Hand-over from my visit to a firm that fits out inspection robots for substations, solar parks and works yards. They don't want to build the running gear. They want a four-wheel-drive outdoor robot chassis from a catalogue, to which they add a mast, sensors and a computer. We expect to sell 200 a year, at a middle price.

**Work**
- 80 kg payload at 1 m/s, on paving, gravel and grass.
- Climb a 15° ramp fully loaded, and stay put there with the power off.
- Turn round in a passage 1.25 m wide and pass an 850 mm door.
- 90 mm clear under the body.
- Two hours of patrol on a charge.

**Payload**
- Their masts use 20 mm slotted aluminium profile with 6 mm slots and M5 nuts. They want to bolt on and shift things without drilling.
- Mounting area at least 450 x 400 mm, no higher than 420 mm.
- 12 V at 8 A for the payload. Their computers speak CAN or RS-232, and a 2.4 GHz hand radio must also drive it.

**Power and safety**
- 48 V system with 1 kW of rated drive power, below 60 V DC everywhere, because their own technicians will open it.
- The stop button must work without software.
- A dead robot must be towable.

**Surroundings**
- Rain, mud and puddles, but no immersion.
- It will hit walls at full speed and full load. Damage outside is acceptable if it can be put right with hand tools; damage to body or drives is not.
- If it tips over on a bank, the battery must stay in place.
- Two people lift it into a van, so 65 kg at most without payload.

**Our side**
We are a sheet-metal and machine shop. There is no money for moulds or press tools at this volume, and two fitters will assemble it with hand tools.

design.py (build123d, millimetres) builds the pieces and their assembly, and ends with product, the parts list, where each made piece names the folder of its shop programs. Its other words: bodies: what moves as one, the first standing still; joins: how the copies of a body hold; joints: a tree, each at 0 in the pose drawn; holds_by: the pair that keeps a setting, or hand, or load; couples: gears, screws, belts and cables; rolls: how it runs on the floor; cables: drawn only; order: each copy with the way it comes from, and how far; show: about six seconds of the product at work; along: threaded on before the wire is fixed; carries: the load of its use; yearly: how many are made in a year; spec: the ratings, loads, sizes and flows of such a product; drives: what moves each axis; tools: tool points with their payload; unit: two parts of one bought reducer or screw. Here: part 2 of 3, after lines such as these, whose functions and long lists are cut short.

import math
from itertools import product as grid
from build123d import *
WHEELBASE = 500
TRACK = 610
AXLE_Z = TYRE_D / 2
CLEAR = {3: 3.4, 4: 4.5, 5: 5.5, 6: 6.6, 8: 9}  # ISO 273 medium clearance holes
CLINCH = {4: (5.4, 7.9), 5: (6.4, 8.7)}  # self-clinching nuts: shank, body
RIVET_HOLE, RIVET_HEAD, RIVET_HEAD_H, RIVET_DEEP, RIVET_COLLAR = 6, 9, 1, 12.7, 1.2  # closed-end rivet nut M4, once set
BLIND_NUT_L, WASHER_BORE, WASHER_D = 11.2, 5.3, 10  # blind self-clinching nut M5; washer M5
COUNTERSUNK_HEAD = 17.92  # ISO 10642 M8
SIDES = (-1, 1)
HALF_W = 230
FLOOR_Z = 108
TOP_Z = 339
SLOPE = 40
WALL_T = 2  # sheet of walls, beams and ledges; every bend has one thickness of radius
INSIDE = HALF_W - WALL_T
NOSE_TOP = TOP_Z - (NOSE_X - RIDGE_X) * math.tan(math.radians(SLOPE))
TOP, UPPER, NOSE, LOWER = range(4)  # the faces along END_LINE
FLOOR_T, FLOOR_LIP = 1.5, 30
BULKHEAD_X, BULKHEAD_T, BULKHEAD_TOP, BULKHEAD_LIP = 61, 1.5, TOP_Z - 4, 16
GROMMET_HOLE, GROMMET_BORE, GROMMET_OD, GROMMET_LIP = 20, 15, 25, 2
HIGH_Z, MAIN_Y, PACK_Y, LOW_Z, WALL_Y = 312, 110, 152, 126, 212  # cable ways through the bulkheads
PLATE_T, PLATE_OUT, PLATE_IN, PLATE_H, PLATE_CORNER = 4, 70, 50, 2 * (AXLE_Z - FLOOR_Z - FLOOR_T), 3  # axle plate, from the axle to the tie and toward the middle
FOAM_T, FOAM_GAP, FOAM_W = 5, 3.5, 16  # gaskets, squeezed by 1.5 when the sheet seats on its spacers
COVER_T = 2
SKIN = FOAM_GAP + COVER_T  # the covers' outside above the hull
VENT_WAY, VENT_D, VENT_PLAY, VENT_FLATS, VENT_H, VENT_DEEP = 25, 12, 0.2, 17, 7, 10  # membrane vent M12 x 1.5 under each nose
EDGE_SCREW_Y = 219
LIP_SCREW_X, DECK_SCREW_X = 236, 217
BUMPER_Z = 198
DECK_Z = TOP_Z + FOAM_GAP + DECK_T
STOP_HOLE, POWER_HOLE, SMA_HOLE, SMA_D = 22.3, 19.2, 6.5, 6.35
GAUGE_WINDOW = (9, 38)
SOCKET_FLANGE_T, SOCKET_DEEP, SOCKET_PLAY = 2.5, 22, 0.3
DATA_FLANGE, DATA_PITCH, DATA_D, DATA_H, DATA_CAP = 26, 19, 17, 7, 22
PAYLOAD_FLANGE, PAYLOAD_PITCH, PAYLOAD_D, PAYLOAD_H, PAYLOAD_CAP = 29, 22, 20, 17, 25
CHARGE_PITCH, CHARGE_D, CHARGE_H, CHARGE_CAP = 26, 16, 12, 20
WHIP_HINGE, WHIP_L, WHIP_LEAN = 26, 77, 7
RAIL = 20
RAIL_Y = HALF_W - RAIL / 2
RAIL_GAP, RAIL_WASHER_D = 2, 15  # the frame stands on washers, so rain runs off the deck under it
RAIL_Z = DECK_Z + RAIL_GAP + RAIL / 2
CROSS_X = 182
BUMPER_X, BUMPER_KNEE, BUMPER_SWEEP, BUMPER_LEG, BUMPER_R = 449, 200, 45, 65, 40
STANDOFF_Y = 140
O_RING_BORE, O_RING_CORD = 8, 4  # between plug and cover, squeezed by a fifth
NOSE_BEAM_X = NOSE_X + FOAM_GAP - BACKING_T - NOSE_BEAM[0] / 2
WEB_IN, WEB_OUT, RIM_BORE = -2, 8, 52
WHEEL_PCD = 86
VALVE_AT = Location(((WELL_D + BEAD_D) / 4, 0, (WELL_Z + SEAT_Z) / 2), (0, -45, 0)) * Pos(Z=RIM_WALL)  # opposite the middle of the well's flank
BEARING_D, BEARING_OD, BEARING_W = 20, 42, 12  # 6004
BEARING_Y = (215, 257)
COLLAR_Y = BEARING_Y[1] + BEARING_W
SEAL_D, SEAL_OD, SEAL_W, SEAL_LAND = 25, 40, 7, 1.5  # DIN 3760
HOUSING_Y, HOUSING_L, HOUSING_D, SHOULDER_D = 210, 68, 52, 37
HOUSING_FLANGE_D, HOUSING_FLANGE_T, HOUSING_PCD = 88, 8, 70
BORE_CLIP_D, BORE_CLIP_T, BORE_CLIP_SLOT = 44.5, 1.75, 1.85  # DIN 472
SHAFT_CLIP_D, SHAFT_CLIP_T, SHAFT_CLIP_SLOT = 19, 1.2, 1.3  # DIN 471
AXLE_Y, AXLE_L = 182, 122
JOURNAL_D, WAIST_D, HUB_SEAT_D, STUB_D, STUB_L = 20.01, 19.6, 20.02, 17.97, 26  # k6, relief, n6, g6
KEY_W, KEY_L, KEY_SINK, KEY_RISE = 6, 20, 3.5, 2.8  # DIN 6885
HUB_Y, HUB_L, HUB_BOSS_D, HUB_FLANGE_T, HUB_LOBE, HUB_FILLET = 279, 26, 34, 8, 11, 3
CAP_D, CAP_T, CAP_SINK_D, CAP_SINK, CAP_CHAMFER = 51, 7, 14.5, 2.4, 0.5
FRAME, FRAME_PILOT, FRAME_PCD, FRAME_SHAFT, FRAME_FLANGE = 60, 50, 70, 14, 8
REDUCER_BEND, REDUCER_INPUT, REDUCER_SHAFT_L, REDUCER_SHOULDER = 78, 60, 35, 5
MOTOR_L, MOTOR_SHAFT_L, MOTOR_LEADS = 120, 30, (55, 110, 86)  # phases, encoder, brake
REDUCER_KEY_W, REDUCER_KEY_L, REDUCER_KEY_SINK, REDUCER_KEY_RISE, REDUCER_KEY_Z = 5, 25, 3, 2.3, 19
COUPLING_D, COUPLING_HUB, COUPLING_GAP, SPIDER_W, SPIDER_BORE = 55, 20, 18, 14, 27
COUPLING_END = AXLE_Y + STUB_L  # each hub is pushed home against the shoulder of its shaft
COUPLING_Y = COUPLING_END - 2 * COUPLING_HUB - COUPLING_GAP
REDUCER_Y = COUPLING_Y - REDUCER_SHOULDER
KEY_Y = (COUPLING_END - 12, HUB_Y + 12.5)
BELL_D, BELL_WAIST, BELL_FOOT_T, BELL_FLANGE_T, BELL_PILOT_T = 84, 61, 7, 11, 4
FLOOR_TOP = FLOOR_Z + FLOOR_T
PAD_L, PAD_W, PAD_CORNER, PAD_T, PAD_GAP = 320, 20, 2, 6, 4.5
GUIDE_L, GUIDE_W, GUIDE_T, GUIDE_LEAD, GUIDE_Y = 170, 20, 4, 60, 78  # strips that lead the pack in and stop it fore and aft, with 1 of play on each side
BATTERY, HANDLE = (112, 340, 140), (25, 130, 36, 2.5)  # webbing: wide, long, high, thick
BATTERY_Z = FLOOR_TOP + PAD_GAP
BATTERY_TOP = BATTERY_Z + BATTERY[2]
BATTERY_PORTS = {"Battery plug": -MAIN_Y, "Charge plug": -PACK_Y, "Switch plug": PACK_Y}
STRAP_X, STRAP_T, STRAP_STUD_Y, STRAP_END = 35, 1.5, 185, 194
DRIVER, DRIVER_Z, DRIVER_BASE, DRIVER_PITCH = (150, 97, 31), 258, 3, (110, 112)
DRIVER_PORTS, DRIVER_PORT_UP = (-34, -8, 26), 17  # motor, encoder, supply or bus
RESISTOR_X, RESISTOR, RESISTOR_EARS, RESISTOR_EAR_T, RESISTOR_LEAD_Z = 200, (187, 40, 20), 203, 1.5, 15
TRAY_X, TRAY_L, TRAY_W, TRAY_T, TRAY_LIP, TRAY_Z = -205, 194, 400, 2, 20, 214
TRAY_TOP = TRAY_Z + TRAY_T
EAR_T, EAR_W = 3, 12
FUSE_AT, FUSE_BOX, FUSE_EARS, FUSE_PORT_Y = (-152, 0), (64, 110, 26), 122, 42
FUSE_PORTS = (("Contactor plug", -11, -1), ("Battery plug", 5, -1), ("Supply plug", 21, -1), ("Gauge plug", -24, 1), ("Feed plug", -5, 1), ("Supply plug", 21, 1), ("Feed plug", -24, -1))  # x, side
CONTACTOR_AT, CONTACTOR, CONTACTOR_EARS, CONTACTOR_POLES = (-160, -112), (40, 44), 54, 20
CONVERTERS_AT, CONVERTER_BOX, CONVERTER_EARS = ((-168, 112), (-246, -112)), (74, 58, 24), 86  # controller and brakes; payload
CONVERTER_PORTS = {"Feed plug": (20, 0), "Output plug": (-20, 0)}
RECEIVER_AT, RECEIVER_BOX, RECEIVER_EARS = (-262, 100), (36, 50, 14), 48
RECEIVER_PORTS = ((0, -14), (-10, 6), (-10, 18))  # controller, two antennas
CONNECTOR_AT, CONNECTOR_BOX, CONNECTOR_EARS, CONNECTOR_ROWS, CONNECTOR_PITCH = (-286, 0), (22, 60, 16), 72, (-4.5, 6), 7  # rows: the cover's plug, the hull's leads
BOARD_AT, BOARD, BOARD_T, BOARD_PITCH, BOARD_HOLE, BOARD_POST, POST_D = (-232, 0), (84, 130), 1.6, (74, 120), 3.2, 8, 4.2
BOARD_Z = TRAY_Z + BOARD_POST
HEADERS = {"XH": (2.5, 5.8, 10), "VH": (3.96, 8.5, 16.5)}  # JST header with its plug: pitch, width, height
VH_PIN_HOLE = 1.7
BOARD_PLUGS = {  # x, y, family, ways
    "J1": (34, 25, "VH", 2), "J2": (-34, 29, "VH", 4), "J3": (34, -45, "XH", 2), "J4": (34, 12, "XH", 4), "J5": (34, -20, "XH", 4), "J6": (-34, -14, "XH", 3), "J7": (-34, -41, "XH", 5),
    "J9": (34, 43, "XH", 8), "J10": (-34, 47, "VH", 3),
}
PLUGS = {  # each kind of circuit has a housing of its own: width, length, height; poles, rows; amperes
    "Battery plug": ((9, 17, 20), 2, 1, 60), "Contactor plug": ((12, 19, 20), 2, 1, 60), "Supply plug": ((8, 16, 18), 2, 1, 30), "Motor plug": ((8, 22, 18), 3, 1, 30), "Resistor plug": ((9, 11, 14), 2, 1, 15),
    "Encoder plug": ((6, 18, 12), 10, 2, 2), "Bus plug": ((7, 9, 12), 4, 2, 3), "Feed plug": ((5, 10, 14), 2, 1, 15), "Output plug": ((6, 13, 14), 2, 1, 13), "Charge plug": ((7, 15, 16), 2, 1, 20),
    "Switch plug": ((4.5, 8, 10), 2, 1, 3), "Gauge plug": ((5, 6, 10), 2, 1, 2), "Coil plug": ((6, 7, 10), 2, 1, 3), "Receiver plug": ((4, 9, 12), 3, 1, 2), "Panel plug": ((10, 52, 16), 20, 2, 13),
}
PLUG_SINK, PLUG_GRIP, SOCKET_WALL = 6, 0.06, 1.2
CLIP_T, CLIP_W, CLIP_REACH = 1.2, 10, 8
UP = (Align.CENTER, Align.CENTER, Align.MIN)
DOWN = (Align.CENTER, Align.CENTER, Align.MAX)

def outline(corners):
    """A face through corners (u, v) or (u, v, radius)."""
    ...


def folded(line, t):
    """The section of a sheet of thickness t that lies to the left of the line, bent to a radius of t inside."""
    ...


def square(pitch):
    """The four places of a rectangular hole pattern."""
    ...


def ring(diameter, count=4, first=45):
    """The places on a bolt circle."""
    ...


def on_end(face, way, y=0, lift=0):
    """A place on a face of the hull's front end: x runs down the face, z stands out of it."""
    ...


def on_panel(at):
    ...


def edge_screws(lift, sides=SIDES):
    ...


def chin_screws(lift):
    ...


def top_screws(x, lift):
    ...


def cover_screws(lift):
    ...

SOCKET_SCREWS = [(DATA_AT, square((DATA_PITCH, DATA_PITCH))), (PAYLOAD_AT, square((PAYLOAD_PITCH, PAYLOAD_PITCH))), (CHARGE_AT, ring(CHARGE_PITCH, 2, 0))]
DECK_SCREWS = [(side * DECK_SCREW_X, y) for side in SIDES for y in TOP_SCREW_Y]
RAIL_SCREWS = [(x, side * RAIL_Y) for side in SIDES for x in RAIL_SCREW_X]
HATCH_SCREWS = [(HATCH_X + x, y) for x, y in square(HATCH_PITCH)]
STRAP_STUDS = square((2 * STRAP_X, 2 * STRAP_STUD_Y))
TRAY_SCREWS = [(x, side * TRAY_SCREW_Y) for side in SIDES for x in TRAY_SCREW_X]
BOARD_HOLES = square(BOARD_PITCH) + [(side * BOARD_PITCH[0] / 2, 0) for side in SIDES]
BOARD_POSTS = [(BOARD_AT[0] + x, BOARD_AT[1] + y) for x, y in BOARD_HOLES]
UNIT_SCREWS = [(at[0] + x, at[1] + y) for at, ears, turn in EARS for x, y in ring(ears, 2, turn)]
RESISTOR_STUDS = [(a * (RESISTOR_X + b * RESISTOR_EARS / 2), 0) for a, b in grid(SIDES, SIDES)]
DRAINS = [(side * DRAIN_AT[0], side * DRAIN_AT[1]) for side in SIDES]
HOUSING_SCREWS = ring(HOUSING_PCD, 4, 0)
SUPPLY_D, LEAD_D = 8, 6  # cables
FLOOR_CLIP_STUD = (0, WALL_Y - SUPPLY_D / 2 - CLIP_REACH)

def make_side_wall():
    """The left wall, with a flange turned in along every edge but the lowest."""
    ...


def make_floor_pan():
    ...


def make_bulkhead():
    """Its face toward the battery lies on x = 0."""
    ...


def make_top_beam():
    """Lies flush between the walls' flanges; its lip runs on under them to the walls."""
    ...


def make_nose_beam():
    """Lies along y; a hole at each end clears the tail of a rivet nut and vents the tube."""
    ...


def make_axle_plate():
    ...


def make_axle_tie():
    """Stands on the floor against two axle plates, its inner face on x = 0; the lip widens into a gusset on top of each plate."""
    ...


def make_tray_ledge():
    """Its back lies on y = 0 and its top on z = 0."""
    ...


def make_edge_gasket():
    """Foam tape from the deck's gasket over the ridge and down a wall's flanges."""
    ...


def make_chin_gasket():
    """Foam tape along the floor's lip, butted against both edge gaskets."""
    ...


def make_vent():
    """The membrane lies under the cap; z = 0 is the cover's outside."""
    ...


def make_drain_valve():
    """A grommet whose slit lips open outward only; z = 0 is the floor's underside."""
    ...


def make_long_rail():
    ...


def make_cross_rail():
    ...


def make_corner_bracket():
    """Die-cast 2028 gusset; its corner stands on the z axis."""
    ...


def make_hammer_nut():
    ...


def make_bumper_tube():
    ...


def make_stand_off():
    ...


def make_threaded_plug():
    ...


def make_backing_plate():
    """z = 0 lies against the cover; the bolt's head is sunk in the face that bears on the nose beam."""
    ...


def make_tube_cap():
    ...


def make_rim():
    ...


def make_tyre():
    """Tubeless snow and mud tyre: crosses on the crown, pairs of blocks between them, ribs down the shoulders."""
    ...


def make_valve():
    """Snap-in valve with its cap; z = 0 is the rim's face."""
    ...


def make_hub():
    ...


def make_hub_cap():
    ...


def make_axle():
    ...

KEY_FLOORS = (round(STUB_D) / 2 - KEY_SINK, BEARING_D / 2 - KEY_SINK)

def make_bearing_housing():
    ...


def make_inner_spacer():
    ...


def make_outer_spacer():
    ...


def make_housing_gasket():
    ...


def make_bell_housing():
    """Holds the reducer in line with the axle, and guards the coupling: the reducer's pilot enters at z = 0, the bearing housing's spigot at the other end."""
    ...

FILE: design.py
# ================================================================ bought drive units
INPUT_AT = Location((REDUCER_INPUT, 0, -REDUCER_BEND), (0, 90, 0))  # the motor's face, in the reducer's frame
CARRIER_D, SLEEVE_D, PINION_D, CROWN_D, ROTOR_D, ROTOR_L, SLEEVE_L = 17, 34, 12, 40, 30, 58, 27
CLAMP_AT = Location((11, 4, -12), (-90, 0, 0))  # seat of the screw that draws the sleeve shut, from the motor's face


def make_reducer_case():
    with BuildPart() as case:
        with BuildSketch(Plane.XY, Plane(INPUT_AT)):
            RectangleRounded(FRAME, FRAME, 4)
        extrude(amount=-FRAME_FLANGE - 2)
        Cylinder(FRAME_PILOT / 2 - 0.02, 3, align=UP)
        Cylinder(FRAME / 2 - 0.5, REDUCER_BEND, align=DOWN)  # two planetary stages
        with BuildSketch(Plane.XZ):
            with Locations((0, -REDUCER_BEND)):
                RectangleRounded(FRAME, FRAME, 8)  # bevel stage
        extrude(amount=FRAME / 2, both=True)
        with Locations(INPUT_AT):
            Cylinder(FRAME / 2 - 2, REDUCER_INPUT - FRAME / 2, align=DOWN)
            Hole(FRAME_PILOT / 2, 4)
            Hole(SLEEVE_D / 2 + 0.5, SLEEVE_L + 5)
            Hole(PINION_D / 2 + 0.03, REDUCER_INPUT)
            with Locations(CLAMP_AT):
                Cylinder(4, FRAME, align=UP, mode=Mode.SUBTRACT)  # way for the key
        with Locations((0, 0, -REDUCER_BEND)):
            Cylinder(CROWN_D / 2 + 1, PINION_D + 12, mode=Mode.SUBTRACT)
        with Locations(Location(), INPUT_AT), Locations(*ring(FRAME_PCD)):
            Hole(5 / 2, FRAME_FLANGE + 2)  # M5
        Hole(CARRIER_D / 2 + 0.03, REDUCER_BEND + 15)
    return case.part


def make_reducer_output():
    with BuildPart() as shaft:
        Cylinder(FRAME_SHAFT / 2 - 0.01, REDUCER_SHAFT_L, align=UP)
        chamfer(shaft.edges().sort_by(Axis.Z)[-1], 0.5)
        with Locations((0, 0, REDUCER_SHOULDER)):
            Cylinder(CARRIER_D / 2, REDUCER_SHOULDER + REDUCER_BEND + 14.9, align=DOWN)
        with Locations((0, 0, PINION_D / 2 + 0.2 - REDUCER_BEND)):
            Cylinder(CROWN_D / 2, 5, align=UP)  # crown wheel
        with BuildSketch(Plane.YZ.offset(FRAME_SHAFT / 2 - REDUCER_KEY_SINK)):
            with Locations((0, REDUCER_KEY_Z)):
                SlotOverall(REDUCER_KEY_L, REDUCER_KEY_W, rotation=90)
        extrude(amount=REDUCER_KEY_W, mode=Mode.SUBTRACT)
    return shaft.part


def make_reducer_input():
    """Bevel pinion with the clamping sleeve for the motor's shaft; z = 0 is the motor's face."""
    with BuildPart() as pinion:
        with Locations((0, 0, -4.5)):
            Cylinder(SLEEVE_D / 2, SLEEVE_L, align=DOWN)
            Cylinder(PINION_D / 2, REDUCER_INPUT - CARRIER_D / 2 - 5.5, align=DOWN)
        Hole(FRAME_SHAFT / 2, MOTOR_SHAFT_L + 0.5)
        Box(SLEEVE_D, 1.5, 22, align=(Align.MIN, Align.CENTER, Align.MAX), mode=Mode.SUBTRACT)  # slit
        with Locations(CLAMP_AT):
            Cylinder(7.5 / 2, SLEEVE_D, align=UP, mode=Mode.SUBTRACT)
            Hole(CLEAR[4] / 2, 4)
            Hole(4 / 2)  # M4
    return pinion.part


def make_motor_case():
    """Stator, brake and encoder; the shaft leaves toward -z, the leads toward -x."""
    with BuildPart() as case:
        with BuildSketch():
            RectangleRounded(FRAME, FRAME, 4)
            with Locations(*ring(FRAME_PCD)):
                Circle(CLEAR[5] / 2, mode=Mode.SUBTRACT)
        extrude(amount=FRAME_FLANGE)
        for start, stop, across in ((FRAME_FLANGE, 70, FRAME), (70, 71, FRAME - 2), (71, 100, FRAME), (100, MOTOR_L, FRAME - 4)):
            with BuildSketch(Plane.XY.offset(start)):
                Rectangle(across, across)
                with Locations(*ring(FRAME_PCD + 8)):
                    RectangleRounded(16, 16, 5, mode=Mode.SUBTRACT)  # way for the screws
            extrude(amount=stop - start)
        Cylinder(FRAME_PILOT / 2 - 0.02, 3, align=DOWN)
        with Locations(*[(-FRAME / 2, 0, z) for z in MOTOR_LEADS]):
            Box(16, 18, 15)  # lead outlets
        Hole(FRAME_SHAFT / 2 + 0.03, MOTOR_L - 6)
        with Locations((0, 0, FRAME_FLANGE + 2)):
            Cylinder(ROTOR_D / 2 + 0.4, ROTOR_L + 0.2, align=UP, mode=Mode.SUBTRACT)
    return case.part


def make_motor_rotor():
    with BuildPart() as rotor:
        with Locations((0, 0, -MOTOR_SHAFT_L)):
            Cylinder(FRAME_SHAFT / 2, MOTOR_SHAFT_L + MOTOR_L - 8, align=UP)
        with Locations((0, 0, FRAME_FLANGE + 2.1)):
            Cylinder(ROTOR_D / 2, ROTOR_L, align=UP)
    return rotor.part


def sectors(count, first, width):
    """Ring sectors between the spider's bore and the coupling's rim."""
    reach = COUPLING_D * math.tan(math.radians(width / 2))
    with BuildSketch(mode=Mode.PRIVATE) as jaws:
        with PolarLocations(0, count, first):
            Polygon((1, 0), (COUPLING_D, -reach), (COUPLING_D, reach), align=None)
        Circle(COUPLING_D / 2, mode=Mode.INTERSECT)
        Circle(SPIDER_BORE / 2 + 3, mode=Mode.SUBTRACT)
    return jaws.sketch


def coupling_hub(bore, key_w, key_rise, first, screw_side):
    with BuildPart() as hub:
        Cylinder(COUPLING_D / 2, COUPLING_HUB, align=UP)
        chamfer(hub.edges().sort_by(Axis.Z)[0], 0.8)
        with BuildSketch(Plane.XY.offset(COUPLING_HUB)):
            add(sectors(4, first, 22))
        extrude(amount=(COUPLING_GAP + SPIDER_W) / 2)
        Hole(bore / 2)
        Box(bore / 2 + key_rise, key_w, COUPLING_HUB, align=(Align.MIN, Align.CENTER, Align.MIN), mode=Mode.SUBTRACT)
        with Locations(Location((0, 0, COUPLING_HUB / 2), (-90 * screw_side, 0, 0))):
            Cylinder(5 / 2, COUPLING_D, align=UP, mode=Mode.SUBTRACT)  # M5
    return hub.part


def make_reducer_coupling_hub():
    return coupling_hub(FRAME_SHAFT, REDUCER_KEY_W, REDUCER_KEY_RISE, 0, -1)


def make_axle_coupling_hub():
    return coupling_hub(round(STUB_D), KEY_W, KEY_RISE, 45, 1)


def make_spider():
    with BuildPart() as spider:
        with BuildSketch():
            Circle(COUPLING_D / 2 - 0.5)
            Circle(SPIDER_BORE / 2, mode=Mode.SUBTRACT)
            add(sectors(8, 0, 22), mode=Mode.SUBTRACT)
        extrude(amount=SPIDER_W)
    return spider.part


# ================================================================ battery mount, tray and board
def make_battery_strap():
    leg, top = BATTERY[1] / 2 + 0.5, BATTERY_TOP + PAD_GAP - FLOOR_TOP
    with BuildPart() as strap:
        with BuildSketch(Plane.YZ):
            add(folded([(-STRAP_END, 0), (-leg, 0), (-leg, top), (leg, top), (leg, 0), (STRAP_END, 0)], STRAP_T))
        extrude(amount=PAD_W / 2, both=True)
        with GridLocations(0, 2 * STRAP_STUD_Y, 1, 2):
            Hole(CLEAR[5] / 2)
    return strap.part


def make_battery_pad():
    with BuildPart() as pad:
        with BuildSketch():
            RectangleRounded(PAD_W, PAD_L, PAD_CORNER)
        extrude(amount=PAD_T)
    return pad.part


def make_battery_guide():
    """Its back lies on x = 0; the upper end slopes to lead the pack in."""
    with BuildPart() as guide:
        with BuildSketch(Plane.XZ):
            add(outline([(0, 0), (0, GUIDE_L), (-GUIDE_T, GUIDE_L - GUIDE_T * math.tan(math.radians(GUIDE_LEAD))), (-GUIDE_T, 0)]))
        extrude(amount=GUIDE_W / 2, both=True)
    return guide.part


def make_tray():
    """Both lips run across the hull, from ledge to ledge."""
    with BuildPart() as tray:
        with BuildSketch(Plane.XZ):
            add(folded([(-TRAY_L / 2, TRAY_LIP), (-TRAY_L / 2, 0), (TRAY_L / 2, 0), (TRAY_L / 2, TRAY_LIP)], TRAY_T))
        extrude(amount=TRAY_W / 2, both=True)
        for places, diameter in ((TRAY_SCREWS, CLEAR[5]), (BOARD_POSTS, POST_D), (UNIT_SCREWS, CLINCH[4][0])):
            with Locations(*[(x - TRAY_X, y) for x, y in places]):
                Hole(diameter / 2)
    return tray.part


def make_controller_board():
    with BuildPart() as board:
        with BuildSketch():
            Rectangle(*BOARD)
            with Locations(*BOARD_HOLES):
                Circle(BOARD_HOLE / 2, mode=Mode.SUBTRACT)
            for x, y, _, ways in (plug for plug in BOARD_PLUGS.values() if plug[2] == "VH"):
                with Locations((x, y)), GridLocations(0, HEADERS["VH"][0], 1, ways):
                    Circle(VH_PIN_HOLE / 2, mode=Mode.SUBTRACT)
        extrude(amount=BOARD_T)
    return board.part


# ================================================================ bought electrics
def plug_housing(width, length, height):
    with BuildPart() as housing:
        with BuildSketch(Plane.XY.offset(-PLUG_SINK)) as nose:
            Rectangle(width, length)
            chamfer(nose.vertices().group_by(Axis.Y)[-1], round(width) / 4)  # key
        extrude(amount=height)
    return housing.part


def make_plug(kind):
    """A keyed plug; z = 0 is the mouth of its socket."""
    (width, length, height), poles, rows, _ = PLUGS[kind]
    across, along = (width - 1) / rows, (length - 2) * rows / poles
    with BuildPart() as plug:
        add(plug_housing(width, length, height))
        with Locations(Location((0, 0, -PLUG_SINK), (180, 0, 0))), GridLocations(across, along, rows, poles // rows):
            Hole(min(across, along) / 4, PLUG_SINK - 1)  # contacts
    return plug.part


def with_sockets(unit, ports):
    """The unit with a shrouded socket sunk into it at each (place, kind of plug)."""
    with BuildPart() as whole:
        add(unit)
        for place, kind in ports:
            width, length, height = PLUGS[kind][0]
            with Locations(place):
                Box(width + 2 * SOCKET_WALL, length + 2 * SOCKET_WALL, PLUG_SINK, align=DOWN)
                add(plug_housing(width - PLUG_GRIP, length, height), mode=Mode.SUBTRACT)
    return whole.part


SHROUD = 2  # how far a socket stands out of its unit
BATTERY_SOCKETS = [(Location((0, y, BATTERY[2] + SHROUD), (0, 0, 90)), kind) for kind, y in BATTERY_PORTS.items()]
DRIVER_SOCKETS = [*[(Location((side * (DRIVER[0] / 2 + SHROUD), y, DRIVER_PORT_UP), (0, 90 * side, 0)), kind) for side, last in ((1, "Supply plug"), (-1, "Bus plug")) for y, kind in zip(DRIVER_PORTS, ("Motor plug", "Encoder plug", last))],
                  (Location((0, -DRIVER[1] / 2 - SHROUD, DRIVER_PORT_UP), (90, 0, 0)), "Resistor plug")]
FUSE_SOCKETS = [(Location((x, side * FUSE_PORT_Y, FUSE_BOX[2] + SHROUD)), kind) for kind, x, side in FUSE_PORTS]
CONVERTER_SOCKETS = [(Location((*at, CONVERTER_BOX[2] + SHROUD)), kind) for kind, at in CONVERTER_PORTS.items()]
RECEIVER_SOCKETS = [(Location((*RECEIVER_PORTS[0], RECEIVER_BOX[2] + SHROUD)), "Receiver plug")]
CONTACTOR_SOCKETS = [(Location((-12, 0, CONTACTOR[1] + SHROUD)), "Coil plug")]
CONNECTOR_SOCKETS = [(Location((CONNECTOR_ROWS[0], 0, CONNECTOR_BOX[2] + SHROUD)), "Panel plug")]
POLE_X, POLE_H, COAX_H = 4, 10, 8


def make_battery():
    wide, long, high, thick = HANDLE
    with BuildPart() as pack:
        Box(*BATTERY, align=UP)
        fillet(pack.edges().filter_by(Axis.Z), 6)
        with BuildSketch(Plane.YZ):  # carrying handle
            with Locations((0, BATTERY[2])):
                RectangleRounded(long, 2 * high, 25)
                offset(amount=-thick, mode=Mode.SUBTRACT)
        extrude(amount=wide / 2, both=True)
    return with_sockets(pack.part, BATTERY_SOCKETS)


def make_driver():
    with BuildPart() as driver:
        Box(DRIVER[0], DRIVER_PITCH[1] + EAR_W, DRIVER_BASE, align=UP)
        Box(*DRIVER, align=UP)
        with Locations((0, 0, DRIVER[2])), GridLocations(10, 0, 12, 1):
            Box(5, DRIVER[1], 4, align=DOWN, mode=Mode.SUBTRACT)  # fins
        with Locations(*square(DRIVER_PITCH)):
            Hole(CLEAR[4] / 2)
    return with_sockets(driver.part, DRIVER_SOCKETS)


def make_brake_resistor():
    """Wire wound in an aluminium case, which sheds its heat into the floor; the lead leaves toward -x."""
    with BuildPart() as resistor:
        Box(*RESISTOR, align=UP)
        chamfer(resistor.edges().filter_by(Axis.X).group_by(Axis.Z)[-1], 4)
        Box(RESISTOR_EARS + EAR_W, RESISTOR[1] - 6, RESISTOR_EAR_T, align=UP)
        with Locations(*ring(RESISTOR_EARS, 2, 0)):
            Hole(CLEAR[4] / 2)
    return resistor.part


def eared_box(size, ears, turn=0):
    with BuildPart() as box:
        Box(*size, align=UP)
        fillet(box.edges().filter_by(Axis.Z), 3)
        with BuildSketch():
            SlotCenterToCenter(ears, EAR_W, rotation=turn)
        extrude(amount=EAR_T)
        with Locations(*ring(ears, 2, turn)):
            Hole(CLEAR[4] / 2)
    return box.part


def make_fuse_block():
    with BuildPart() as block:
        add(eared_box(FUSE_BOX, FUSE_EARS, 90))
        with Locations((8, 0, FUSE_BOX[2])), GridLocations(0, 10, 1, 6):
            Box(19, 5, 9, align=UP)  # blade fuses
    return with_sockets(block.part, FUSE_SOCKETS)


def make_converter():
    return with_sockets(eared_box(CONVERTER_BOX, CONVERTER_EARS), CONVERTER_SOCKETS)


def make_receiver():
    with BuildPart() as receiver:
        add(eared_box(RECEIVER_BOX, RECEIVER_EARS))
        with Locations(*[(x, y, RECEIVER_BOX[2]) for x, y in RECEIVER_PORTS[1:]]):
            Cylinder(SMA_D / 2, COAX_H, align=UP)
    return with_sockets(receiver.part, RECEIVER_SOCKETS)


def make_contactor():
    with BuildPart() as contactor:
        add(eared_box((CONTACTOR[0], CONTACTOR[0], CONTACTOR[1]), CONTACTOR_EARS))
        with Locations(*[(POLE_X, side * CONTACTOR_POLES / 2, CONTACTOR[1]) for side in SIDES]):
            Cylinder(5.5, POLE_H, align=UP)  # M5 poles under their boots
    return with_sockets(contactor.part, CONTACTOR_SOCKETS)


def make_panel_connector():
    """Feed-through block: the hull's leads are clamped in it, and the rear cover's plug latches beside them."""
    return with_sockets(eared_box(CONNECTOR_BOX, CONNECTOR_EARS, 90), CONNECTOR_SOCKETS)


def make_board_plug(family, ways):
    """JST header with its plug; the row runs along y."""
    pitch, width, height = HEADERS[family]
    with BuildPart() as plug:
        Box(width, (ways - 1) * pitch + 4.5, 7, align=UP)
        Box(width - 1.7, ways * pitch + 0.4, height, align=UP)
    return plug.part


def make_grommet():
    with BuildPart() as grommet:
        with Locations((0, 0, GROMMET_LIP / 2), (0, 0, -BULKHEAD_T - GROMMET_LIP / 2)):
            Cylinder(GROMMET_OD / 2, GROMMET_LIP)
        fillet(grommet.edges().filter_by(GeomType.CIRCLE), 0.4 * GROMMET_LIP)
        Cylinder(GROMMET_HOLE / 2, BULKHEAD_T, align=DOWN)
        Hole(GROMMET_BORE / 2)
        fillet(grommet.edges(Select.LAST).filter_by(GeomType.CIRCLE), 0.2 * GROMMET_LIP)
    return grommet.part


def make_clip(cable):
    """Nylon P-clip: the cable runs along y, the screw stands at +x."""
    middle, screw = cable / 2 + CLIP_T, cable / 2 + CLIP_REACH
    with BuildPart() as clip:
        with BuildSketch(Plane.XZ):
            Rectangle(screw + 5, 2 * CLIP_T, align=(Align.MIN, Align.MIN))
            with Locations((0, middle)):
                Circle(middle)
                Circle(cable / 2, mode=Mode.SUBTRACT)
        extrude(amount=CLIP_W / 2, both=True)
        with Locations((screw, 0)):
            Hole(4.4 / 2)
    return clip.part


# ================================================================ bought panel parts: z = 0 is the cover's outside, x runs down the slope
STOP_D, STOP_COLLAR, STOP_COLLAR_H, STOP_SKIRT, STOP_HEAD, STOP_RISE, STOP_TRAVEL, STOP_THREAD, STOP_DEEP = 22, 28, 13, 31, 39, 32, 4, 13, 47
POWER_D, POWER_HEAD, POWER_HEAD_H, POWER_BUTTON, POWER_THREAD, POWER_DEEP, POWER_TRAVEL = 19, 22, 2, 14.5, 16, 34, 2.5
GAUGE_DEEP, SMA_OUT, SMA_DEEP, SMA_NUT = 16, 8, 12, 1.8


def make_stop_body():
    with BuildPart() as body:
        Cylinder(STOP_COLLAR / 2, STOP_COLLAR_H, align=UP)
        Cylinder(STOP_D / 2, STOP_THREAD, align=DOWN)
        with Locations((0, 0, STOP_COLLAR_H)):
            Hole(8.1, 8 + STOP_TRAVEL)
    return body.part


def make_stop_head():
    skirt, brim, roof = STOP_COLLAR_H - 1, STOP_RISE - 8, STOP_COLLAR_H + STOP_TRAVEL
    with BuildPart() as head:
        with BuildSketch(Plane.XZ):
            add(outline([(0, STOP_COLLAR_H - 8), (8, STOP_COLLAR_H - 8), (8, roof), (STOP_COLLAR / 2 + 0.2, roof), (STOP_COLLAR / 2 + 0.2, skirt), (STOP_SKIRT / 2, skirt), (STOP_SKIRT / 2, brim, 1.5),
                         (STOP_HEAD / 2, brim, 1), (STOP_HEAD / 2, STOP_RISE - 2, 3), (8, STOP_RISE, 20), (0, STOP_RISE)]))
        revolve(axis=Axis.Z)
    return head.part


def make_stop_nut():
    with BuildPart() as nut:
        with BuildSketch():
            Circle(14.5)
            with PolarLocations(14.5, 12):
                Circle(1.4, mode=Mode.SUBTRACT)
            Circle(STOP_D / 2, mode=Mode.SUBTRACT)
        extrude(amount=-6)
    return nut.part


def make_stop_contacts():
    with BuildPart() as contacts:
        with BuildSketch(Plane.XY.offset(-STOP_THREAD)):
            RectangleRounded(29.5, 29.5, 2)
        extrude(amount=-6)
        with Locations((0, 0, -STOP_DEEP)), GridLocations(0, 10, 1, 2):
            Box(38, 9.7, STOP_DEEP - STOP_THREAD - 6, align=UP)
    return contacts.part


def make_power_body():
    with BuildPart() as body:
        Cylinder(POWER_HEAD / 2, POWER_HEAD_H, align=UP)
        chamfer(body.edges().sort_by(Axis.Z)[-1], 0.8)
        Cylinder(POWER_D / 2, POWER_THREAD, align=DOWN)
        Cylinder(POWER_D / 2 - 1, POWER_DEEP, align=DOWN)  # switch block and its plug
        with Locations((0, 0, POWER_HEAD_H)):
            Hole(POWER_BUTTON / 2 + 0.1, 4 + POWER_TRAVEL)
    return body.part


def make_power_button():
    with BuildPart() as button:
        with Locations((0, 0, POWER_HEAD_H - 4)):
            Cylinder(POWER_BUTTON / 2, 4.3, align=UP)
        fillet(button.edges().sort_by(Axis.Z)[-1], 0.25)
    return button.part


def make_panel_nut(thread, flats, height):
    with BuildPart() as nut:
        with BuildSketch():
            RegularPolygon(flats / 2, 6, major_radius=False)
            Circle(thread / 2, mode=Mode.SUBTRACT)
        extrude(amount=height)
    return nut.part


def make_gauge():
    """Snap-in battery gauge with a barb on each of two springy ends."""
    wide, long = GAUGE_WINDOW[0] - 0.3, GAUGE_WINDOW[1] - 0.3
    with BuildPart() as gauge:
        Box(wide + 2, long + 2, 0.6, align=UP)
        Box(wide, long, GAUGE_DEEP, align=DOWN)
        with BuildSketch(Plane.YZ):
            for side in SIDES:
                add(outline([(side * long / 2, -COVER_T), (side * (long / 2 + 0.6), -COVER_T), (side * long / 2, -COVER_T - 4)]))
        extrude(amount=3, both=True)
    return gauge.part


def square_socket(flange, pitch, barrel, height):
    with BuildPart() as socket:
        with BuildSketch():
            RectangleRounded(flange, flange, 3.5)
            with Locations(*square((pitch, pitch))):
                Circle(CLEAR[3] / 2, mode=Mode.SUBTRACT)
        extrude(amount=SOCKET_FLANGE_T)
        Cylinder(barrel / 2 + 1.5, height, align=UP)
        Cylinder(barrel / 2, SOCKET_DEEP, align=DOWN)
        with Locations((0, 0, height)):
            Hole(barrel / 2 - 1, 10)
    return socket.part


def rubber_cap(outside, barrel, height, loop):
    """A stopper with a thumb tab, tethered by a loop on the lower side."""
    with BuildPart() as cap:
        with BuildSketch(Plane.XY.offset(height)):
            Circle(outside / 2)
        extrude(amount=3.5)
        fillet(cap.edges().sort_by(Axis.Z)[-1], 1.4)
        with BuildSketch(Plane.XY.offset(height)):
            with Locations((-outside / 2, 0)):
                RectangleRounded(8, 10, 3)
        extrude(amount=2)
        with Locations((0, 0, height)):
            Cylinder(barrel / 2 - 1, 4, align=DOWN)
        with BuildSketch(Plane.XZ):
            with Locations((outside / 2 - 0.5, (height + 2 + SOCKET_FLANGE_T) / 2)):
                rise = (height + 2 - SOCKET_FLANGE_T) / 2
                Ellipse(loop, rise)
                Ellipse(loop - 1.6, rise - 1.6, mode=Mode.SUBTRACT)
                Rectangle(2 * loop, 4 * rise, align=(Align.MAX, Align.CENTER), mode=Mode.SUBTRACT)
        extrude(amount=2.5, both=True)
    return cap.part


def make_data_socket():
    return square_socket(DATA_FLANGE, DATA_PITCH, DATA_D, DATA_H)


def make_data_cap():
    return rubber_cap(DATA_CAP, DATA_D, DATA_H, 8)


def make_payload_socket():
    return square_socket(PAYLOAD_FLANGE, PAYLOAD_PITCH, PAYLOAD_D, PAYLOAD_H)


def make_payload_cap():
    return rubber_cap(PAYLOAD_CAP, PAYLOAD_D, PAYLOAD_H, 11)


def make_charge_socket():
    with BuildPart() as socket:
        with BuildSketch():
            add(outline([(CHARGE_PITCH / 2 + 6.5, 0, 4), (0, 14, 10), (-CHARGE_PITCH / 2 - 6.5, 0, 4), (0, -14, 10)]))
            with Locations(*ring(CHARGE_PITCH, 2, 0)):
                Circle(CLEAR[3] / 2, mode=Mode.SUBTRACT)
        extrude(amount=SOCKET_FLANGE_T)
        Cylinder(CHARGE_D / 2, CHARGE_H, align=UP)  # M16 x 1
        Cylinder(CHARGE_D / 2, SOCKET_DEEP, align=DOWN)
        with Locations((0, 0, CHARGE_H)):
            Hole(CHARGE_D / 2 - 1.5, 9)
    return socket.part


def make_charge_cap():
    with BuildPart() as cap:
        with Locations((0, 0, CHARGE_H + 2)):
            Cylinder(CHARGE_CAP / 2, 9, align=DOWN)
        chamfer(cap.edges().sort_by(Axis.Z)[-1], 0.8)
        Cylinder(CHARGE_D / 2, CHARGE_H, align=UP, mode=Mode.SUBTRACT)
    return cap.part


def make_antenna_jack():
    with BuildPart() as jack:
        with BuildSketch(Plane.XY.offset(-COVER_T)):
            RegularPolygon(4, 6, major_radius=False)
        extrude(amount=-2.5)
        with Locations((0, 0, -COVER_T)):
            Cylinder(SMA_D / 2, SMA_OUT + COVER_T, align=UP)
            Cylinder(2, SMA_DEEP - COVER_T, align=DOWN)
    return jack.part


def make_antenna():
    with BuildPart() as antenna:
        with BuildSketch(Plane.XZ):
            add(outline([(SMA_D / 2, SMA_NUT + 0.2), (4.8, SMA_NUT + 0.2), (4.8, 13), (4.3, 14), (4.3, WHIP_HINGE - 5), (3, WHIP_HINGE - 4), (3, WHIP_HINGE), (0, WHIP_HINGE), (0, SMA_OUT), (SMA_D / 2, SMA_OUT)]))
        revolve(axis=Axis.Z)
        whip = Location((0, 0, WHIP_HINGE), (0, -SLOPE - WHIP_LEAN, 0))
        with BuildSketch(Plane(whip * Plane.XZ.location)):
            add(outline([(0, -3), (4.6, -3, 1.5), (4.6, 16), (3.5, WHIP_L - 6), (3.8, WHIP_L - 5), (3.8, WHIP_L, 3), (0, WHIP_L)]))
        revolve(axis=Axis(whip))
    return antenna.part


# ================================================================ standard parts
def with_hex_socket(screw, top, flats, depth):
    with BuildPart() as whole:
        add(screw)
        with BuildSketch(Plane.XY.offset(top)):
            RegularPolygon(flats / 2, 6, major_radius=False)
        extrude(amount=-depth, mode=Mode.SUBTRACT)
    return whole.part


def shank(d, length):
    return [(0, -length), (d / 2 - 0.4, -length), (d / 2, 0.4 - length), (d / 2, 0)]


def make_cap_screw(d, length):
    """ISO 4762."""
    head, flats = {4: (7, 3), 5: (8.5, 4), 6: (10, 5)}[d]
    with BuildPart() as screw:
        with BuildSketch(Plane.XZ):
            add(outline(shank(d, length) + [(head / 2, 0), (head / 2, 0.9 * d), (head / 2 - 0.1 * d, d), (0, d)]))
        revolve(axis=Axis.Z)
    return with_hex_socket(screw.part, d, flats, 0.55 * d)


def make_button_screw(d, length):
    """ISO 7380."""
    head, flats = {3: (5.7, 2), 4: (7.6, 2.5), 5: (9.5, 3), 8: (14, 5)}[d]
    with BuildPart() as screw:
        with BuildSketch(Plane.XZ):
            with BuildLine():
                Polyline((0.38 * d, 0.55 * d), (0, 0.55 * d), *shank(d, length), (head / 2, 0), (head / 2, 0.08 * d))
                RadiusArc((head / 2, 0.08 * d), (0.38 * d, 0.55 * d), -d)
            make_face()
        revolve(axis=Axis.Z)
    return with_hex_socket(screw.part, 0.55 * d, flats, 0.33 * d)


def make_countersunk_screw(length):
    """ISO 10642 M8."""
    with BuildPart() as screw:
        with BuildSketch(Plane.XZ):
            add(outline(shank(8, length)[:-1] + [(8 / 2, (8 - COUNTERSUNK_HEAD) / 2), (COUNTERSUNK_HEAD / 2, 0), (0, 0)]))
        revolve(axis=Axis.Z)
    return with_hex_socket(screw.part, 0, 5, 3)


def make_set_screw(d, length):
    """ISO 4026."""
    with BuildPart() as screw:
        Cylinder(d / 2, length, align=DOWN)
        chamfer(screw.edges().sort_by(Axis.Z)[0], 0.6)
    return with_hex_socket(screw.part, 0, d / 2, 0.7 * d)


def make_flange_nut(d):
    """DIN 6923."""
    flats, flange = {4: (7, 10), 5: (8, 11.8)}[d]
    with BuildPart() as nut:
        with BuildSketch():
            RegularPolygon(flats / 2, 6, major_radius=False)
        extrude(amount=max(d, 4.6))
        Cylinder(flange / 2, 1.1, align=UP)
        Hole(d / 2)
    return nut.part


def make_clinch_nut(d):
    with BuildPart() as nut:
        Cylinder(CLINCH[d][1] / 2, 2, align=UP)
        Cylinder(CLINCH[d][0] / 2, 0.9, align=DOWN)
        Hole(d / 2)
    return nut.part


def make_stud(d, length):
    with BuildPart() as stud:
        Cylinder(d / 2, length, align=UP)
        chamfer(stud.edges().sort_by(Axis.Z)[-1], 0.5)
    return stud.part


def sleeve(bore, outside, length):
    with BuildPart() as tube:
        Cylinder(outside / 2, length, align=UP)
        Hole(bore / 2)
    return tube.part


def make_rivet_nut(sheet):
    """As set, with its collar folded up behind the sheet; z = 0 is the face of the sheet."""
    body, head, back = RIVET_HOLE / 2, RIVET_HEAD / 2, -sheet - RIVET_COLLAR
    with BuildPart() as nut:
        with BuildSketch(Plane.XZ):
            add(outline([(body - 0.7, RIVET_HEAD_H), (head, RIVET_HEAD_H), (head, 0), (body, 0), (body, -sheet), (body + 1, -sheet), (body + 1, back, 0.5), (body, back), (body, -RIVET_DEEP, 0.5),
                         (0, -RIVET_DEEP), (0, 1 - RIVET_DEEP), (4 / 2, 1 - RIVET_DEEP), (4 / 2, back), (body - 0.7, back)]))
        revolve(axis=Axis.Z)
    return nut.part


def make_blind_nut():
    with BuildPart() as nut:
        add(make_clinch_nut(5))
        Cylinder(CLINCH[5][0] / 2, BLIND_NUT_L, align=UP)
        Cylinder(5 / 2, BLIND_NUT_L - 1.5, align=UP, mode=Mode.SUBTRACT)
    return nut.part


def make_deck_washer():
    return sleeve(WASHER_BORE, WASHER_D, FOAM_GAP)


def make_cover_washer():
    return sleeve(4.3, RIVET_HEAD, FOAM_GAP - RIVET_HEAD_H)


def make_rail_washer():
    return sleeve(WASHER_BORE, RAIL_WASHER_D, RAIL_GAP)


def make_lock_nut():
    """ISO 10511 M3."""
    with BuildPart() as nut:
        add(make_panel_nut(3, 5.5, 2.4))
        add(sleeve(3, 5.2, 4))
    return nut.part


def make_o_ring():
    with BuildPart() as seal:
        Torus((O_RING_BORE + O_RING_CORD) / 2, O_RING_CORD / 2)
    return seal.part


def make_board_post():
    return sleeve(3, POST_D, BOARD_POST)


def make_bearing_inner_ring():
    return sleeve(BEARING_D, 27, BEARING_W)


def make_bearing_outer_ring():
    """With its balls and seals, which lie 0.3 below the faces."""
    with BuildPart() as outer:
        add(sleeve(35, BEARING_OD, BEARING_W))
        with Locations((0, 0, 0.3)):
            add(sleeve(27.1, 35, BEARING_W - 0.6))
    return outer.part


def make_lip_seal():
    """The air side lies on z = 0."""
    shaft, bore = SEAL_D / 2, SEAL_OD / 2
    with BuildPart() as seal:
        with BuildSketch(Plane.XZ):
            add(outline([(bore - 0.5, 0), (bore, 0.7), (bore, SEAL_W - 0.7), (bore - 0.5, SEAL_W), (bore - 2, SEAL_W), (bore - 2, 2), (shaft + 2.1, 2), (shaft + 2.5, 6.5), (shaft + 1.6, 6.5), (shaft, 5), (shaft + 1.4, 1.6),
                         (shaft, 0.7), (shaft, 0.3), (shaft + 1.6, 0)]))
        revolve(axis=Axis.Z)
    return seal.part


def make_shaft_circlip():
    seat = SHAFT_CLIP_D / 2
    with BuildPart() as clip:
        with BuildSketch():
            with Locations((0, 0.5)):
                Circle(seat + 2.1)
            with Locations((0, -seat - 1)):
                RectangleRounded(11.6, 4.4, 1)  # lugs
            Circle(seat, mode=Mode.SUBTRACT)
            Rectangle(3.6, 2 * seat, align=(Align.CENTER, Align.MAX), mode=Mode.SUBTRACT)
            with Locations(*[(side * 3.8, -seat - 1.4) for side in SIDES]):
                Circle(1, mode=Mode.SUBTRACT)
        extrude(amount=SHAFT_CLIP_T)
    return clip.part


def make_bore_circlip():
    seat = BORE_CLIP_D / 2
    with BuildPart() as clip:
        with BuildSketch():
            Circle(seat)
            with Locations((0, -0.8)):
                Circle(seat - 3.3, mode=Mode.SUBTRACT)
            with Locations(*[(side * 6, 4.1 - seat) for side in SIDES]):
                Circle(2.8)  # lugs
                Circle(1.25, mode=Mode.SUBTRACT)
            Rectangle(7.1, 2 * seat, align=(Align.CENTER, Align.MAX), mode=Mode.SUBTRACT)
        extrude(amount=BORE_CLIP_T)
    return clip.part


def make_key(width, length):
    with BuildPart() as key:
        with BuildSketch():
            SlotOverall(length, width)
        extrude(amount=width)
    return key.part


# ================================================================ places
OVER = Rot(X=180)
FRONT, REAR = Location(), Rot(Z=180)
ENDS = (FRONT, REAR)

WHEELS = {"front right": (1, -1), "rear right": (-1, -1), "rear left": (-1, 1), "front left": (1, 1)}
KEY_ANGLE = {-1: 183, 1: 3}
DRIVES = [Plane((a * WHEELBASE / 2, 0, AXLE_Z), x_dir=(-a, 0, 0), z_dir=(0, b, 0)).location for a, b in WHEELS.values()]  # z outward, x toward the motor
AXLES = [Plane((a * WHEELBASE / 2, 0, AXLE_Z), x_dir=(math.cos(math.radians(KEY_ANGLE[b])), 0, math.sin(math.radians(KEY_ANGLE[b]))), z_dir=(0, b, 0)).location for a, b in WHEELS.values()]
RIMS = [axle * Location((0, 0, TRACK / 2), (0, 0, 120 * a)) for axle, (a, b) in zip(AXLES, WHEELS.values())]
MOTORS = [drive * Pos(Z=REDUCER_Y) * INPUT_AT for drive in DRIVES]
BUMPERS = [end * Pos(BUMPER_X, 0, BUMPER_Z) for end in ENDS]
BUMPER_FEET = [end * on_end(NOSE, NOSE_TOP - BUMPER_Z, side * STANDOFF_Y, SKIN) for end in ENDS for side in SIDES]
CORNERS = [Location((a * (CROSS_X - RAIL / 2), b * (RAIL_Y - RAIL / 2), RAIL_Z), (0, 0, turn)) for a, b, turn in ((1, -1, 90), (-1, -1, 0), (-1, 1, 270), (1, 1, 180))]
DRIVERS = [end * Plane((BULKHEAD_X + BULKHEAD_T, 0, DRIVER_Z), x_dir=(0, 1, 0), z_dir=(1, 0, 0)).location for end in ENDS]
RESISTORS = [end * Pos(RESISTOR_X, 0, FLOOR_TOP) for end in ENDS]
GROMMETS = [Location((a * (BULKHEAD_X + BULKHEAD_T), y, z), (0, 90 * a, 0)) for a, y, z in (
    *[(a, y, z) for a in SIDES for y, z in ((WALL_Y, LOW_Z), (WALL_Y, HIGH_Z), (-WALL_Y, HIGH_Z))], *[(-1, y, HIGH_Z) for y in BATTERY_PORTS.values()])]
VENTS = [end * on_end(LOWER, VENT_WAY, 0, SKIN) for end in ENDS]
BATTERY_AT = Pos(Z=BATTERY_Z)
FUSE_PLACE, CONTACTOR_PLACE, RECEIVER_PLACE, CONNECTOR_PLACE, *CONVERTER_PLACES = (Pos(*at, TRAY_TOP) for at in (FUSE_AT, CONTACTOR_AT, RECEIVER_AT, CONNECTOR_AT, *CONVERTERS_AT))
BOARD_PLACE = Pos(*BOARD_AT, BOARD_Z)
PORTS = [(name, place * socket, kind) for name, place, sockets in (
    ("Battery-1", BATTERY_AT, BATTERY_SOCKETS), ("Driver-1", DRIVERS[0], DRIVER_SOCKETS), ("Driver-2", DRIVERS[1], DRIVER_SOCKETS), ("Fuse block-1", FUSE_PLACE, FUSE_SOCKETS),
    ("Converter-1", CONVERTER_PLACES[0], CONVERTER_SOCKETS), ("Converter-2", CONVERTER_PLACES[1], CONVERTER_SOCKETS), ("Receiver-1", RECEIVER_PLACE, RECEIVER_SOCKETS),
    ("Contactor-1", CONTACTOR_PLACE, CONTACTOR_SOCKETS), ("Panel connector-1", CONNECTOR_PLACE, CONNECTOR_SOCKETS)) for socket, kind in sockets]
PLUG_COPIES = [(f"{kind}-{k}", unit, place) for kind in PLUGS for k, (unit, place, _) in enumerate((p for p in PORTS if p[2] == kind), 1)]
BOARD_PLUG_NAMES = {("XH", 2): "Two-way plug", ("XH", 3): "Three-way plug", ("XH", 4): "Four-way plug", ("XH", 5): "Five-way plug", ("XH", 8): "Eight-way plug",
                    ("VH", 2): "Two-way latching plug", ("VH", 3): "Three-way latching plug", ("VH", 4): "Four-way latching plug"}


def panel(at):
    return REAR * on_panel(at)


def plugs(kind):
    plug = make_plug(kind)
    return [place * plug for _, place, fits in PORTS if fits == kind]


def board_plugs(*kind):
    plug = make_board_plug(*kind)
    return [BOARD_PLACE * Pos(*header[:2], BOARD_T) * plug for header in BOARD_PLUGS.values() if header[2:] == kind]


def wall_at(y):
    return f"Side wall-{1 + (y < 0)}"


# nuts and studs, each with the sheet that holds it
M4_RIVETS = [
    *[(wall_at((end * place).position.Y), end * place) for end in ENDS for place in edge_screws(0)],
    *[(f"Top beam-{k}", end * place) for k, end in enumerate(ENDS, 1) for x in (LIP_SCREW_X, DECK_SCREW_X) for place in top_screws(x, 0)],
    *[("Deck-1", Pos(x, y, DECK_Z)) for x, y in HATCH_SCREWS],
]
CHIN_RIVETS = [("Floor pan-1", end * place) for end in ENDS for place in chin_screws(0)]
RAIL_NUTS = [(wall_at(y), Pos(x, y, TOP_Z - WALL_T) * OVER) for x, y in RAIL_SCREWS]
M4_NUTS = [("Tray-1", Pos(x, y, TRAY_Z) * OVER) for x, y in UNIT_SCREWS]
M5_NUTS = [(f"Tray ledge-{1 + (y < 0)}", Pos(x, y, TRAY_Z - WALL_T) * OVER) for x, y in TRAY_SCREWS]
DRIVER_STUDS = [(f"Bulkhead-{k}", driver * Pos(x, y, -BULKHEAD_T)) for k, driver in enumerate(DRIVERS, 1) for x, y in square(DRIVER_PITCH)]  # their heads lie flush in the battery's bay
COVER_SCREWS = [[end * place for place in cover_screws(SKIN)] for end in ENDS]
COVER_WASHERS = [[end * place for place in cover_screws(RIVET_HEAD_H)] for end in ENDS] + [[Pos(x, y, TOP_Z + RIVET_HEAD_H) for x, y in DECK_SCREWS]]
EDGE_GASKETS = [end * Pos(Y=side * EDGE_SCREW_Y) for end in ENDS for side in SIDES]
SOCKET_SEATS = [panel(at) * Pos(x, y) for at, screws in SOCKET_SCREWS for x, y in screws]

if __name__ == "__main__":
    side_wall, bulkhead, top_beam, axle_plate, tray_ledge = make_side_wall(), make_bulkhead(), make_top_beam(), make_axle_plate(), make_tray_ledge()
    axle_tie, nose_beam, edge_gasket, chin_gasket, o_ring = make_axle_tie(), make_nose_beam(), make_edge_gasket(), make_chin_gasket(), make_o_ring()
    vent, vent_nut, drain_valve, guide, resistor, converter = make_vent(), make_panel_nut(VENT_D, VENT_FLATS, 3), make_drain_valve(), make_battery_guide(), make_brake_resistor(), make_converter()
    long_rail, cross_rail, corner_bracket, hammer_nut = make_long_rail(), make_cross_rail(), make_corner_bracket(), make_hammer_nut()
    bumper_tube, stand_off, threaded_plug, backing_plate, tube_cap = make_bumper_tube(), make_stand_off(), make_threaded_plug(), make_backing_plate(), make_tube_cap()
    rim, tyre, valve, hub, hub_cap, axle = make_rim(), make_tyre(), make_valve(), make_hub(), make_hub_cap(), make_axle()
    housing, housing_gasket, inner_spacer, outer_spacer = make_bearing_housing(), make_housing_gasket(), make_inner_spacer(), make_outer_spacer()
    inner_ring, outer_ring, lip_seal, shaft_circlip, bore_circlip = make_bearing_inner_ring(), make_bearing_outer_ring(), make_lip_seal(), make_shaft_circlip(), make_bore_circlip()
    bell, reducer_case, reducer_output, reducer_input = make_bell_housing(), make_reducer_case(), make_reducer_output(), make_reducer_input()
    motor_case, motor_rotor, reducer_hub, axle_hub, spider = make_motor_case(), make_motor_rotor(), make_reducer_coupling_hub(), make_axle_coupling_hub(), make_spider()
    axle_key, reducer_key, set_screw = make_key(KEY_W, KEY_L), make_key(REDUCER_KEY_W, REDUCER_KEY_L), make_set_screw(5, 12)
    strap, pad, driver, grommet, board_post = make_battery_strap(), make_battery_pad(), make_driver(), make_grommet(), make_board_post()
    antenna, antenna_jack, antenna_nut = make_antenna(), make_antenna_jack(), make_panel_nut(SMA_D, 8, SMA_NUT)
    m3x6, m3x10, m4x8, m4x12, m4x14, m5x8, m8x18, m8x20 = (make_button_screw(*size) for size in ((3, 6), (3, 10), (4, 8), (4, 12), (4, 14), (5, 8), (8, 18), (8, 20)))
    cap_m4x12, cap_m5x16, cap_m5x25, cap_m6x25, sunk_m8x25 = *(make_cap_screw(*size) for size in ((4, 12), (5, 16), (5, 25), (6, 25))), make_countersunk_screw(25)
    rivet_m4, chin_rivet, blind_nut, lock_nut = make_rivet_nut(WALL_T), make_rivet_nut(FLOOR_T), make_blind_nut(), make_lock_nut()
    deck_washer, cover_washer, rail_washer = make_deck_washer(), make_cover_washer(), make_rail_washer()
    clinch_m4, clinch_m5, nut_m4, nut_m5 = make_clinch_nut(4), make_clinch_nut(5), make_flange_nut(4), make_flange_nut(5)
    stud_m4x10, stud_m4x12, stud_m5 = make_stud(4, 10), make_stud(4, 12), make_stud(5, 12)
    assembly = Compound(children=[
        Location() * make_floor_pan(),  # Floor pan-1
        *[end * side_wall for end in ENDS],  # Side wall
        *[end * Pos(X=BULKHEAD_X) * bulkhead for end in ENDS],  # Bulkhead
        *[end * top_beam for end in ENDS],  # Top beam
        *[drive * Pos(Z=INSIDE - PLATE_T) * axle_plate for drive in DRIVES],  # Axle plate
        *[end * Pos(WHEELBASE / 2 + PLATE_OUT, 0, FLOOR_TOP) * axle_tie for end in ENDS],  # Axle tie
        *[end * Pos(NOSE_BEAM_X, 0, BUMPER_Z) * nose_beam for end in ENDS],  # Nose beam
        *[Pos(X=TRAY_X) * end * Pos(0, INSIDE, TRAY_Z) * tray_ledge for end in ENDS],  # Tray ledge
        *[place * rivet_m4 for _, place in M4_RIVETS],  # Rivet nut M4
        *[place * chin_rivet for _, place in CHIN_RIVETS],  # Chin rivet nut
        *[place * blind_nut for _, place in RAIL_NUTS],  # Rail nut
        *[place * clinch_m4 for _, place in M4_NUTS],  # Clinch nut M4
        *[place * clinch_m5 for _, place in M5_NUTS],  # Clinch nut M5
        *[place * stud_m4x12 for _, place in DRIVER_STUDS],  # Driver stud
        *[Pos(x, y, FLOOR_Z) * stud_m4x10 for x, y in RESISTOR_STUDS],  # Resistor stud
        *[Pos(x, y, FLOOR_Z) * stud_m5 for x, y in STRAP_STUDS],  # Strap stud
        Pos(*FLOOR_CLIP_STUD, FLOOR_Z) * stud_m4x10,  # Clip stud-1
        *[Pos(x, y, FLOOR_Z) * drain_valve for x, y in DRAINS],  # Drain valve
        *[drive * Pos(Z=HOUSING_Y) * housing for drive in DRIVES],  # Bearing housing
        *[drive * Pos(Z=HALF_W) * housing_gasket for drive in DRIVES],  # Housing gasket
        *[drive * Pos(x, y, HALF_W + HOUSING_FLANGE_T) * cap_m6x25 for drive in DRIVES for x, y in HOUSING_SCREWS],  # Housing screw
        *[drive * Pos(Z=y) * outer_ring for drive in DRIVES for y in BEARING_Y],  # Bearing outer ring
        *[place * Pos(Z=y) * inner_ring for place in AXLES for y in BEARING_Y],  # Bearing inner ring
        *[drive * Pos(Z=BEARING_Y[0] + BEARING_W) * outer_spacer for drive in DRIVES],  # Outer spacer
        *[place * Pos(Z=BEARING_Y[0] + BEARING_W) * inner_spacer for place in AXLES],  # Inner spacer
        *[drive * Pos(Z=BEARING_Y[0] - BORE_CLIP_T) * bore_circlip for drive in DRIVES],  # Bore circlip
        *[place * Pos(Z=BEARING_Y[0] - SHAFT_CLIP_T) * shaft_circlip for place in AXLES],  # Shaft circlip
        *[drive * Pos(Z=COLLAR_Y + SEAL_LAND + SEAL_W) * OVER * lip_seal for drive in DRIVES],  # Lip seal
        *[place * Pos(Z=AXLE_Y) * axle for place in AXLES],  # Axle
        *[place * Location((floor, 0, y), (0, 90, 0)) * axle_key for place in AXLES for floor, y in zip(KEY_FLOORS, KEY_Y)],  # Axle key
        *[place * Pos(Z=COUPLING_END) * OVER * axle_hub for place in AXLES],  # Axle coupling hub
        *[place * Pos(Z=COUPLING_Y + COUPLING_HUB + (COUPLING_GAP - SPIDER_W) / 2) * spider for place in AXLES],  # Spider
        *[place * Pos(Z=COUPLING_Y) * reducer_hub for place in AXLES],  # Reducer coupling hub
        *[place * Location((0, -d / 2 - 12, y), (90, 0, 0)) * set_screw for place in AXLES for d, y in ((STUB_D, COUPLING_END - COUPLING_HUB / 2), (FRAME_SHAFT, COUPLING_Y + COUPLING_HUB / 2))],  # Set screw
        *[place * Location((FRAME_SHAFT / 2 - REDUCER_KEY_SINK, 0, REDUCER_Y + REDUCER_KEY_Z), (0, 90, 0)) * reducer_key for place in AXLES],  # Reducer key
        *[drive * Pos(Z=REDUCER_Y) * bell for drive in DRIVES],  # Bell housing
        *[drive * Pos(Z=REDUCER_Y) * reducer_case for drive in DRIVES],  # Reducer case
        *[place * Pos(Z=REDUCER_Y) * reducer_output for place in AXLES],  # Reducer output
        *[place * reducer_input for place in MOTORS],  # Reducer input
        *[place * CLAMP_AT * cap_m4x12 for place in MOTORS],  # Clamp screw
        *[drive * Pos(x, y, REDUCER_Y + BELL_FOOT_T) * cap_m5x16 for drive in DRIVES for x, y in ring(FRAME_PCD)],  # Reducer screw
        *[place * motor_case for place in MOTORS],  # Motor case
        *[place * motor_rotor for place in MOTORS],  # Motor rotor
        *[place * Pos(x, y, FRAME_FLANGE) * cap_m5x16 for place in MOTORS for x, y in ring(FRAME_PCD)],  # Motor screw
        *[place * Pos(Z=HUB_Y) * hub for place in AXLES],  # Hub
        *[place * Pos(Z=HUB_Y + HUB_L) * hub_cap for place in AXLES],  # Hub cap
        *[place * Pos(Z=HUB_Y + HUB_L + CAP_T - CAP_SINK) * m8x20 for place in AXLES],  # Hub screw
        *[place * rim for place in RIMS],  # Rim
        *[place * tyre for place in RIMS],  # Tyre
        *[place * VALVE_AT * valve for place in RIMS],  # Valve
        *[place * Pos(x, y, WEB_OUT) * m8x18 for place in RIMS for x, y in ring(WHEEL_PCD, 3, 60)],  # Wheel bolt
        *[Pos(side * STRAP_X, 0, z) * pad for z in (FLOOR_TOP, BATTERY_TOP + PAD_GAP - PAD_T) for side in SIDES],  # Battery pad
        *[end * Pos(BULKHEAD_X, side * GUIDE_Y, BATTERY_Z) * guide for end in ENDS for side in SIDES],  # Battery guide
        BATTERY_AT * make_battery(),  # Battery-1
        *[Pos(side * STRAP_X, 0, FLOOR_TOP) * strap for side in SIDES],  # Battery strap
        *[Pos(x, y, FLOOR_TOP + STRAP_T) * nut_m5 for x, y in STRAP_STUDS],  # Strap nut
        Location((0, WALL_Y, FLOOR_TOP), (0, 0, -90)) * make_clip(SUPPLY_D),  # Supply clip-1
        Pos(*FLOOR_CLIP_STUD, FLOOR_TOP + 2 * CLIP_T) * nut_m4,  # Clip nut-1
        *[place * grommet for place in GROMMETS],  # Grommet
        *[place * driver for place in DRIVERS],  # Driver
        *[place * Pos(Z=BULKHEAD_T + DRIVER_BASE) * nut_m4 for _, place in DRIVER_STUDS],  # Driver nut
        *[place * resistor for place in RESISTORS],  # Brake resistor
        *[Pos(x, y, FLOOR_TOP + RESISTOR_EAR_T) * nut_m4 for x, y in RESISTOR_STUDS],  # Resistor nut
        Pos(TRAY_X, 0, TRAY_Z) * make_tray(),  # Tray-1
        *[Pos(x, y, TRAY_TOP) * m5x8 for x, y in TRAY_SCREWS],  # Tray screw
        FUSE_PLACE * make_fuse_block(),  # Fuse block-1
        CONTACTOR_PLACE * make_contactor(),  # Contactor-1
        *[place * converter for place in CONVERTER_PLACES],  # Converter
        CONNECTOR_PLACE * make_panel_connector(),  # Panel connector-1
        RECEIVER_PLACE * make_receiver(),  # Receiver-1
        *[Pos(x, y, TRAY_TOP + EAR_T) * m4x8 for x, y in UNIT_SCREWS],  # Unit screw
        *[Pos(x, y, TRAY_Z) * board_post for x, y in BOARD_POSTS],  # Board post
        BOARD_PLACE * make_controller_board(),  # Controller board-1
        *[Pos(x, y, BOARD_Z + BOARD_T) * m3x6 for x, y in BOARD_POSTS],  # Board screw
        *board_plugs("XH", 2),  # Two-way plug
        *board_plugs("XH", 3),  # Three-way plug
        *board_plugs("XH", 4),  # Four-way plug
        *board_plugs("XH", 5),  # Five-way plug
        *board_plugs("XH", 8),  # Eight-way plug
        *board_plugs("VH", 2),  # Two-way latching plug
        *board_plugs("VH", 3),  # Three-way latching plug
        *board_plugs("VH", 4),  # Four-way latching plug
        *plugs("Battery plug"),  # Battery plug
        *plugs("Contactor plug"),  # Contactor plug
        *plugs("Supply plug"),  # Supply plug
        *plugs("Motor plug"),  # Motor plug
        *plugs("Resistor plug"),  # Resistor plug
        *plugs("Encoder plug"),  # Encoder plug
        *plugs("Bus plug"),  # Bus plug
        *plugs("Feed plug"),  # Feed plug
        *plugs("Output plug"),  # Output plug
        *plugs("Charge plug"),  # Charge plug
        *plugs("Switch plug"),  # Switch plug
        *plugs("Gauge plug"),  # Gauge plug
        *plugs("Coil plug"),  # Coil plug
        *plugs("Receiver plug"),  # Receiver plug
        *plugs("Panel plug"),  # Panel plug
        *[place * edge_gasket for place in EDGE_GASKETS],  # Edge gasket
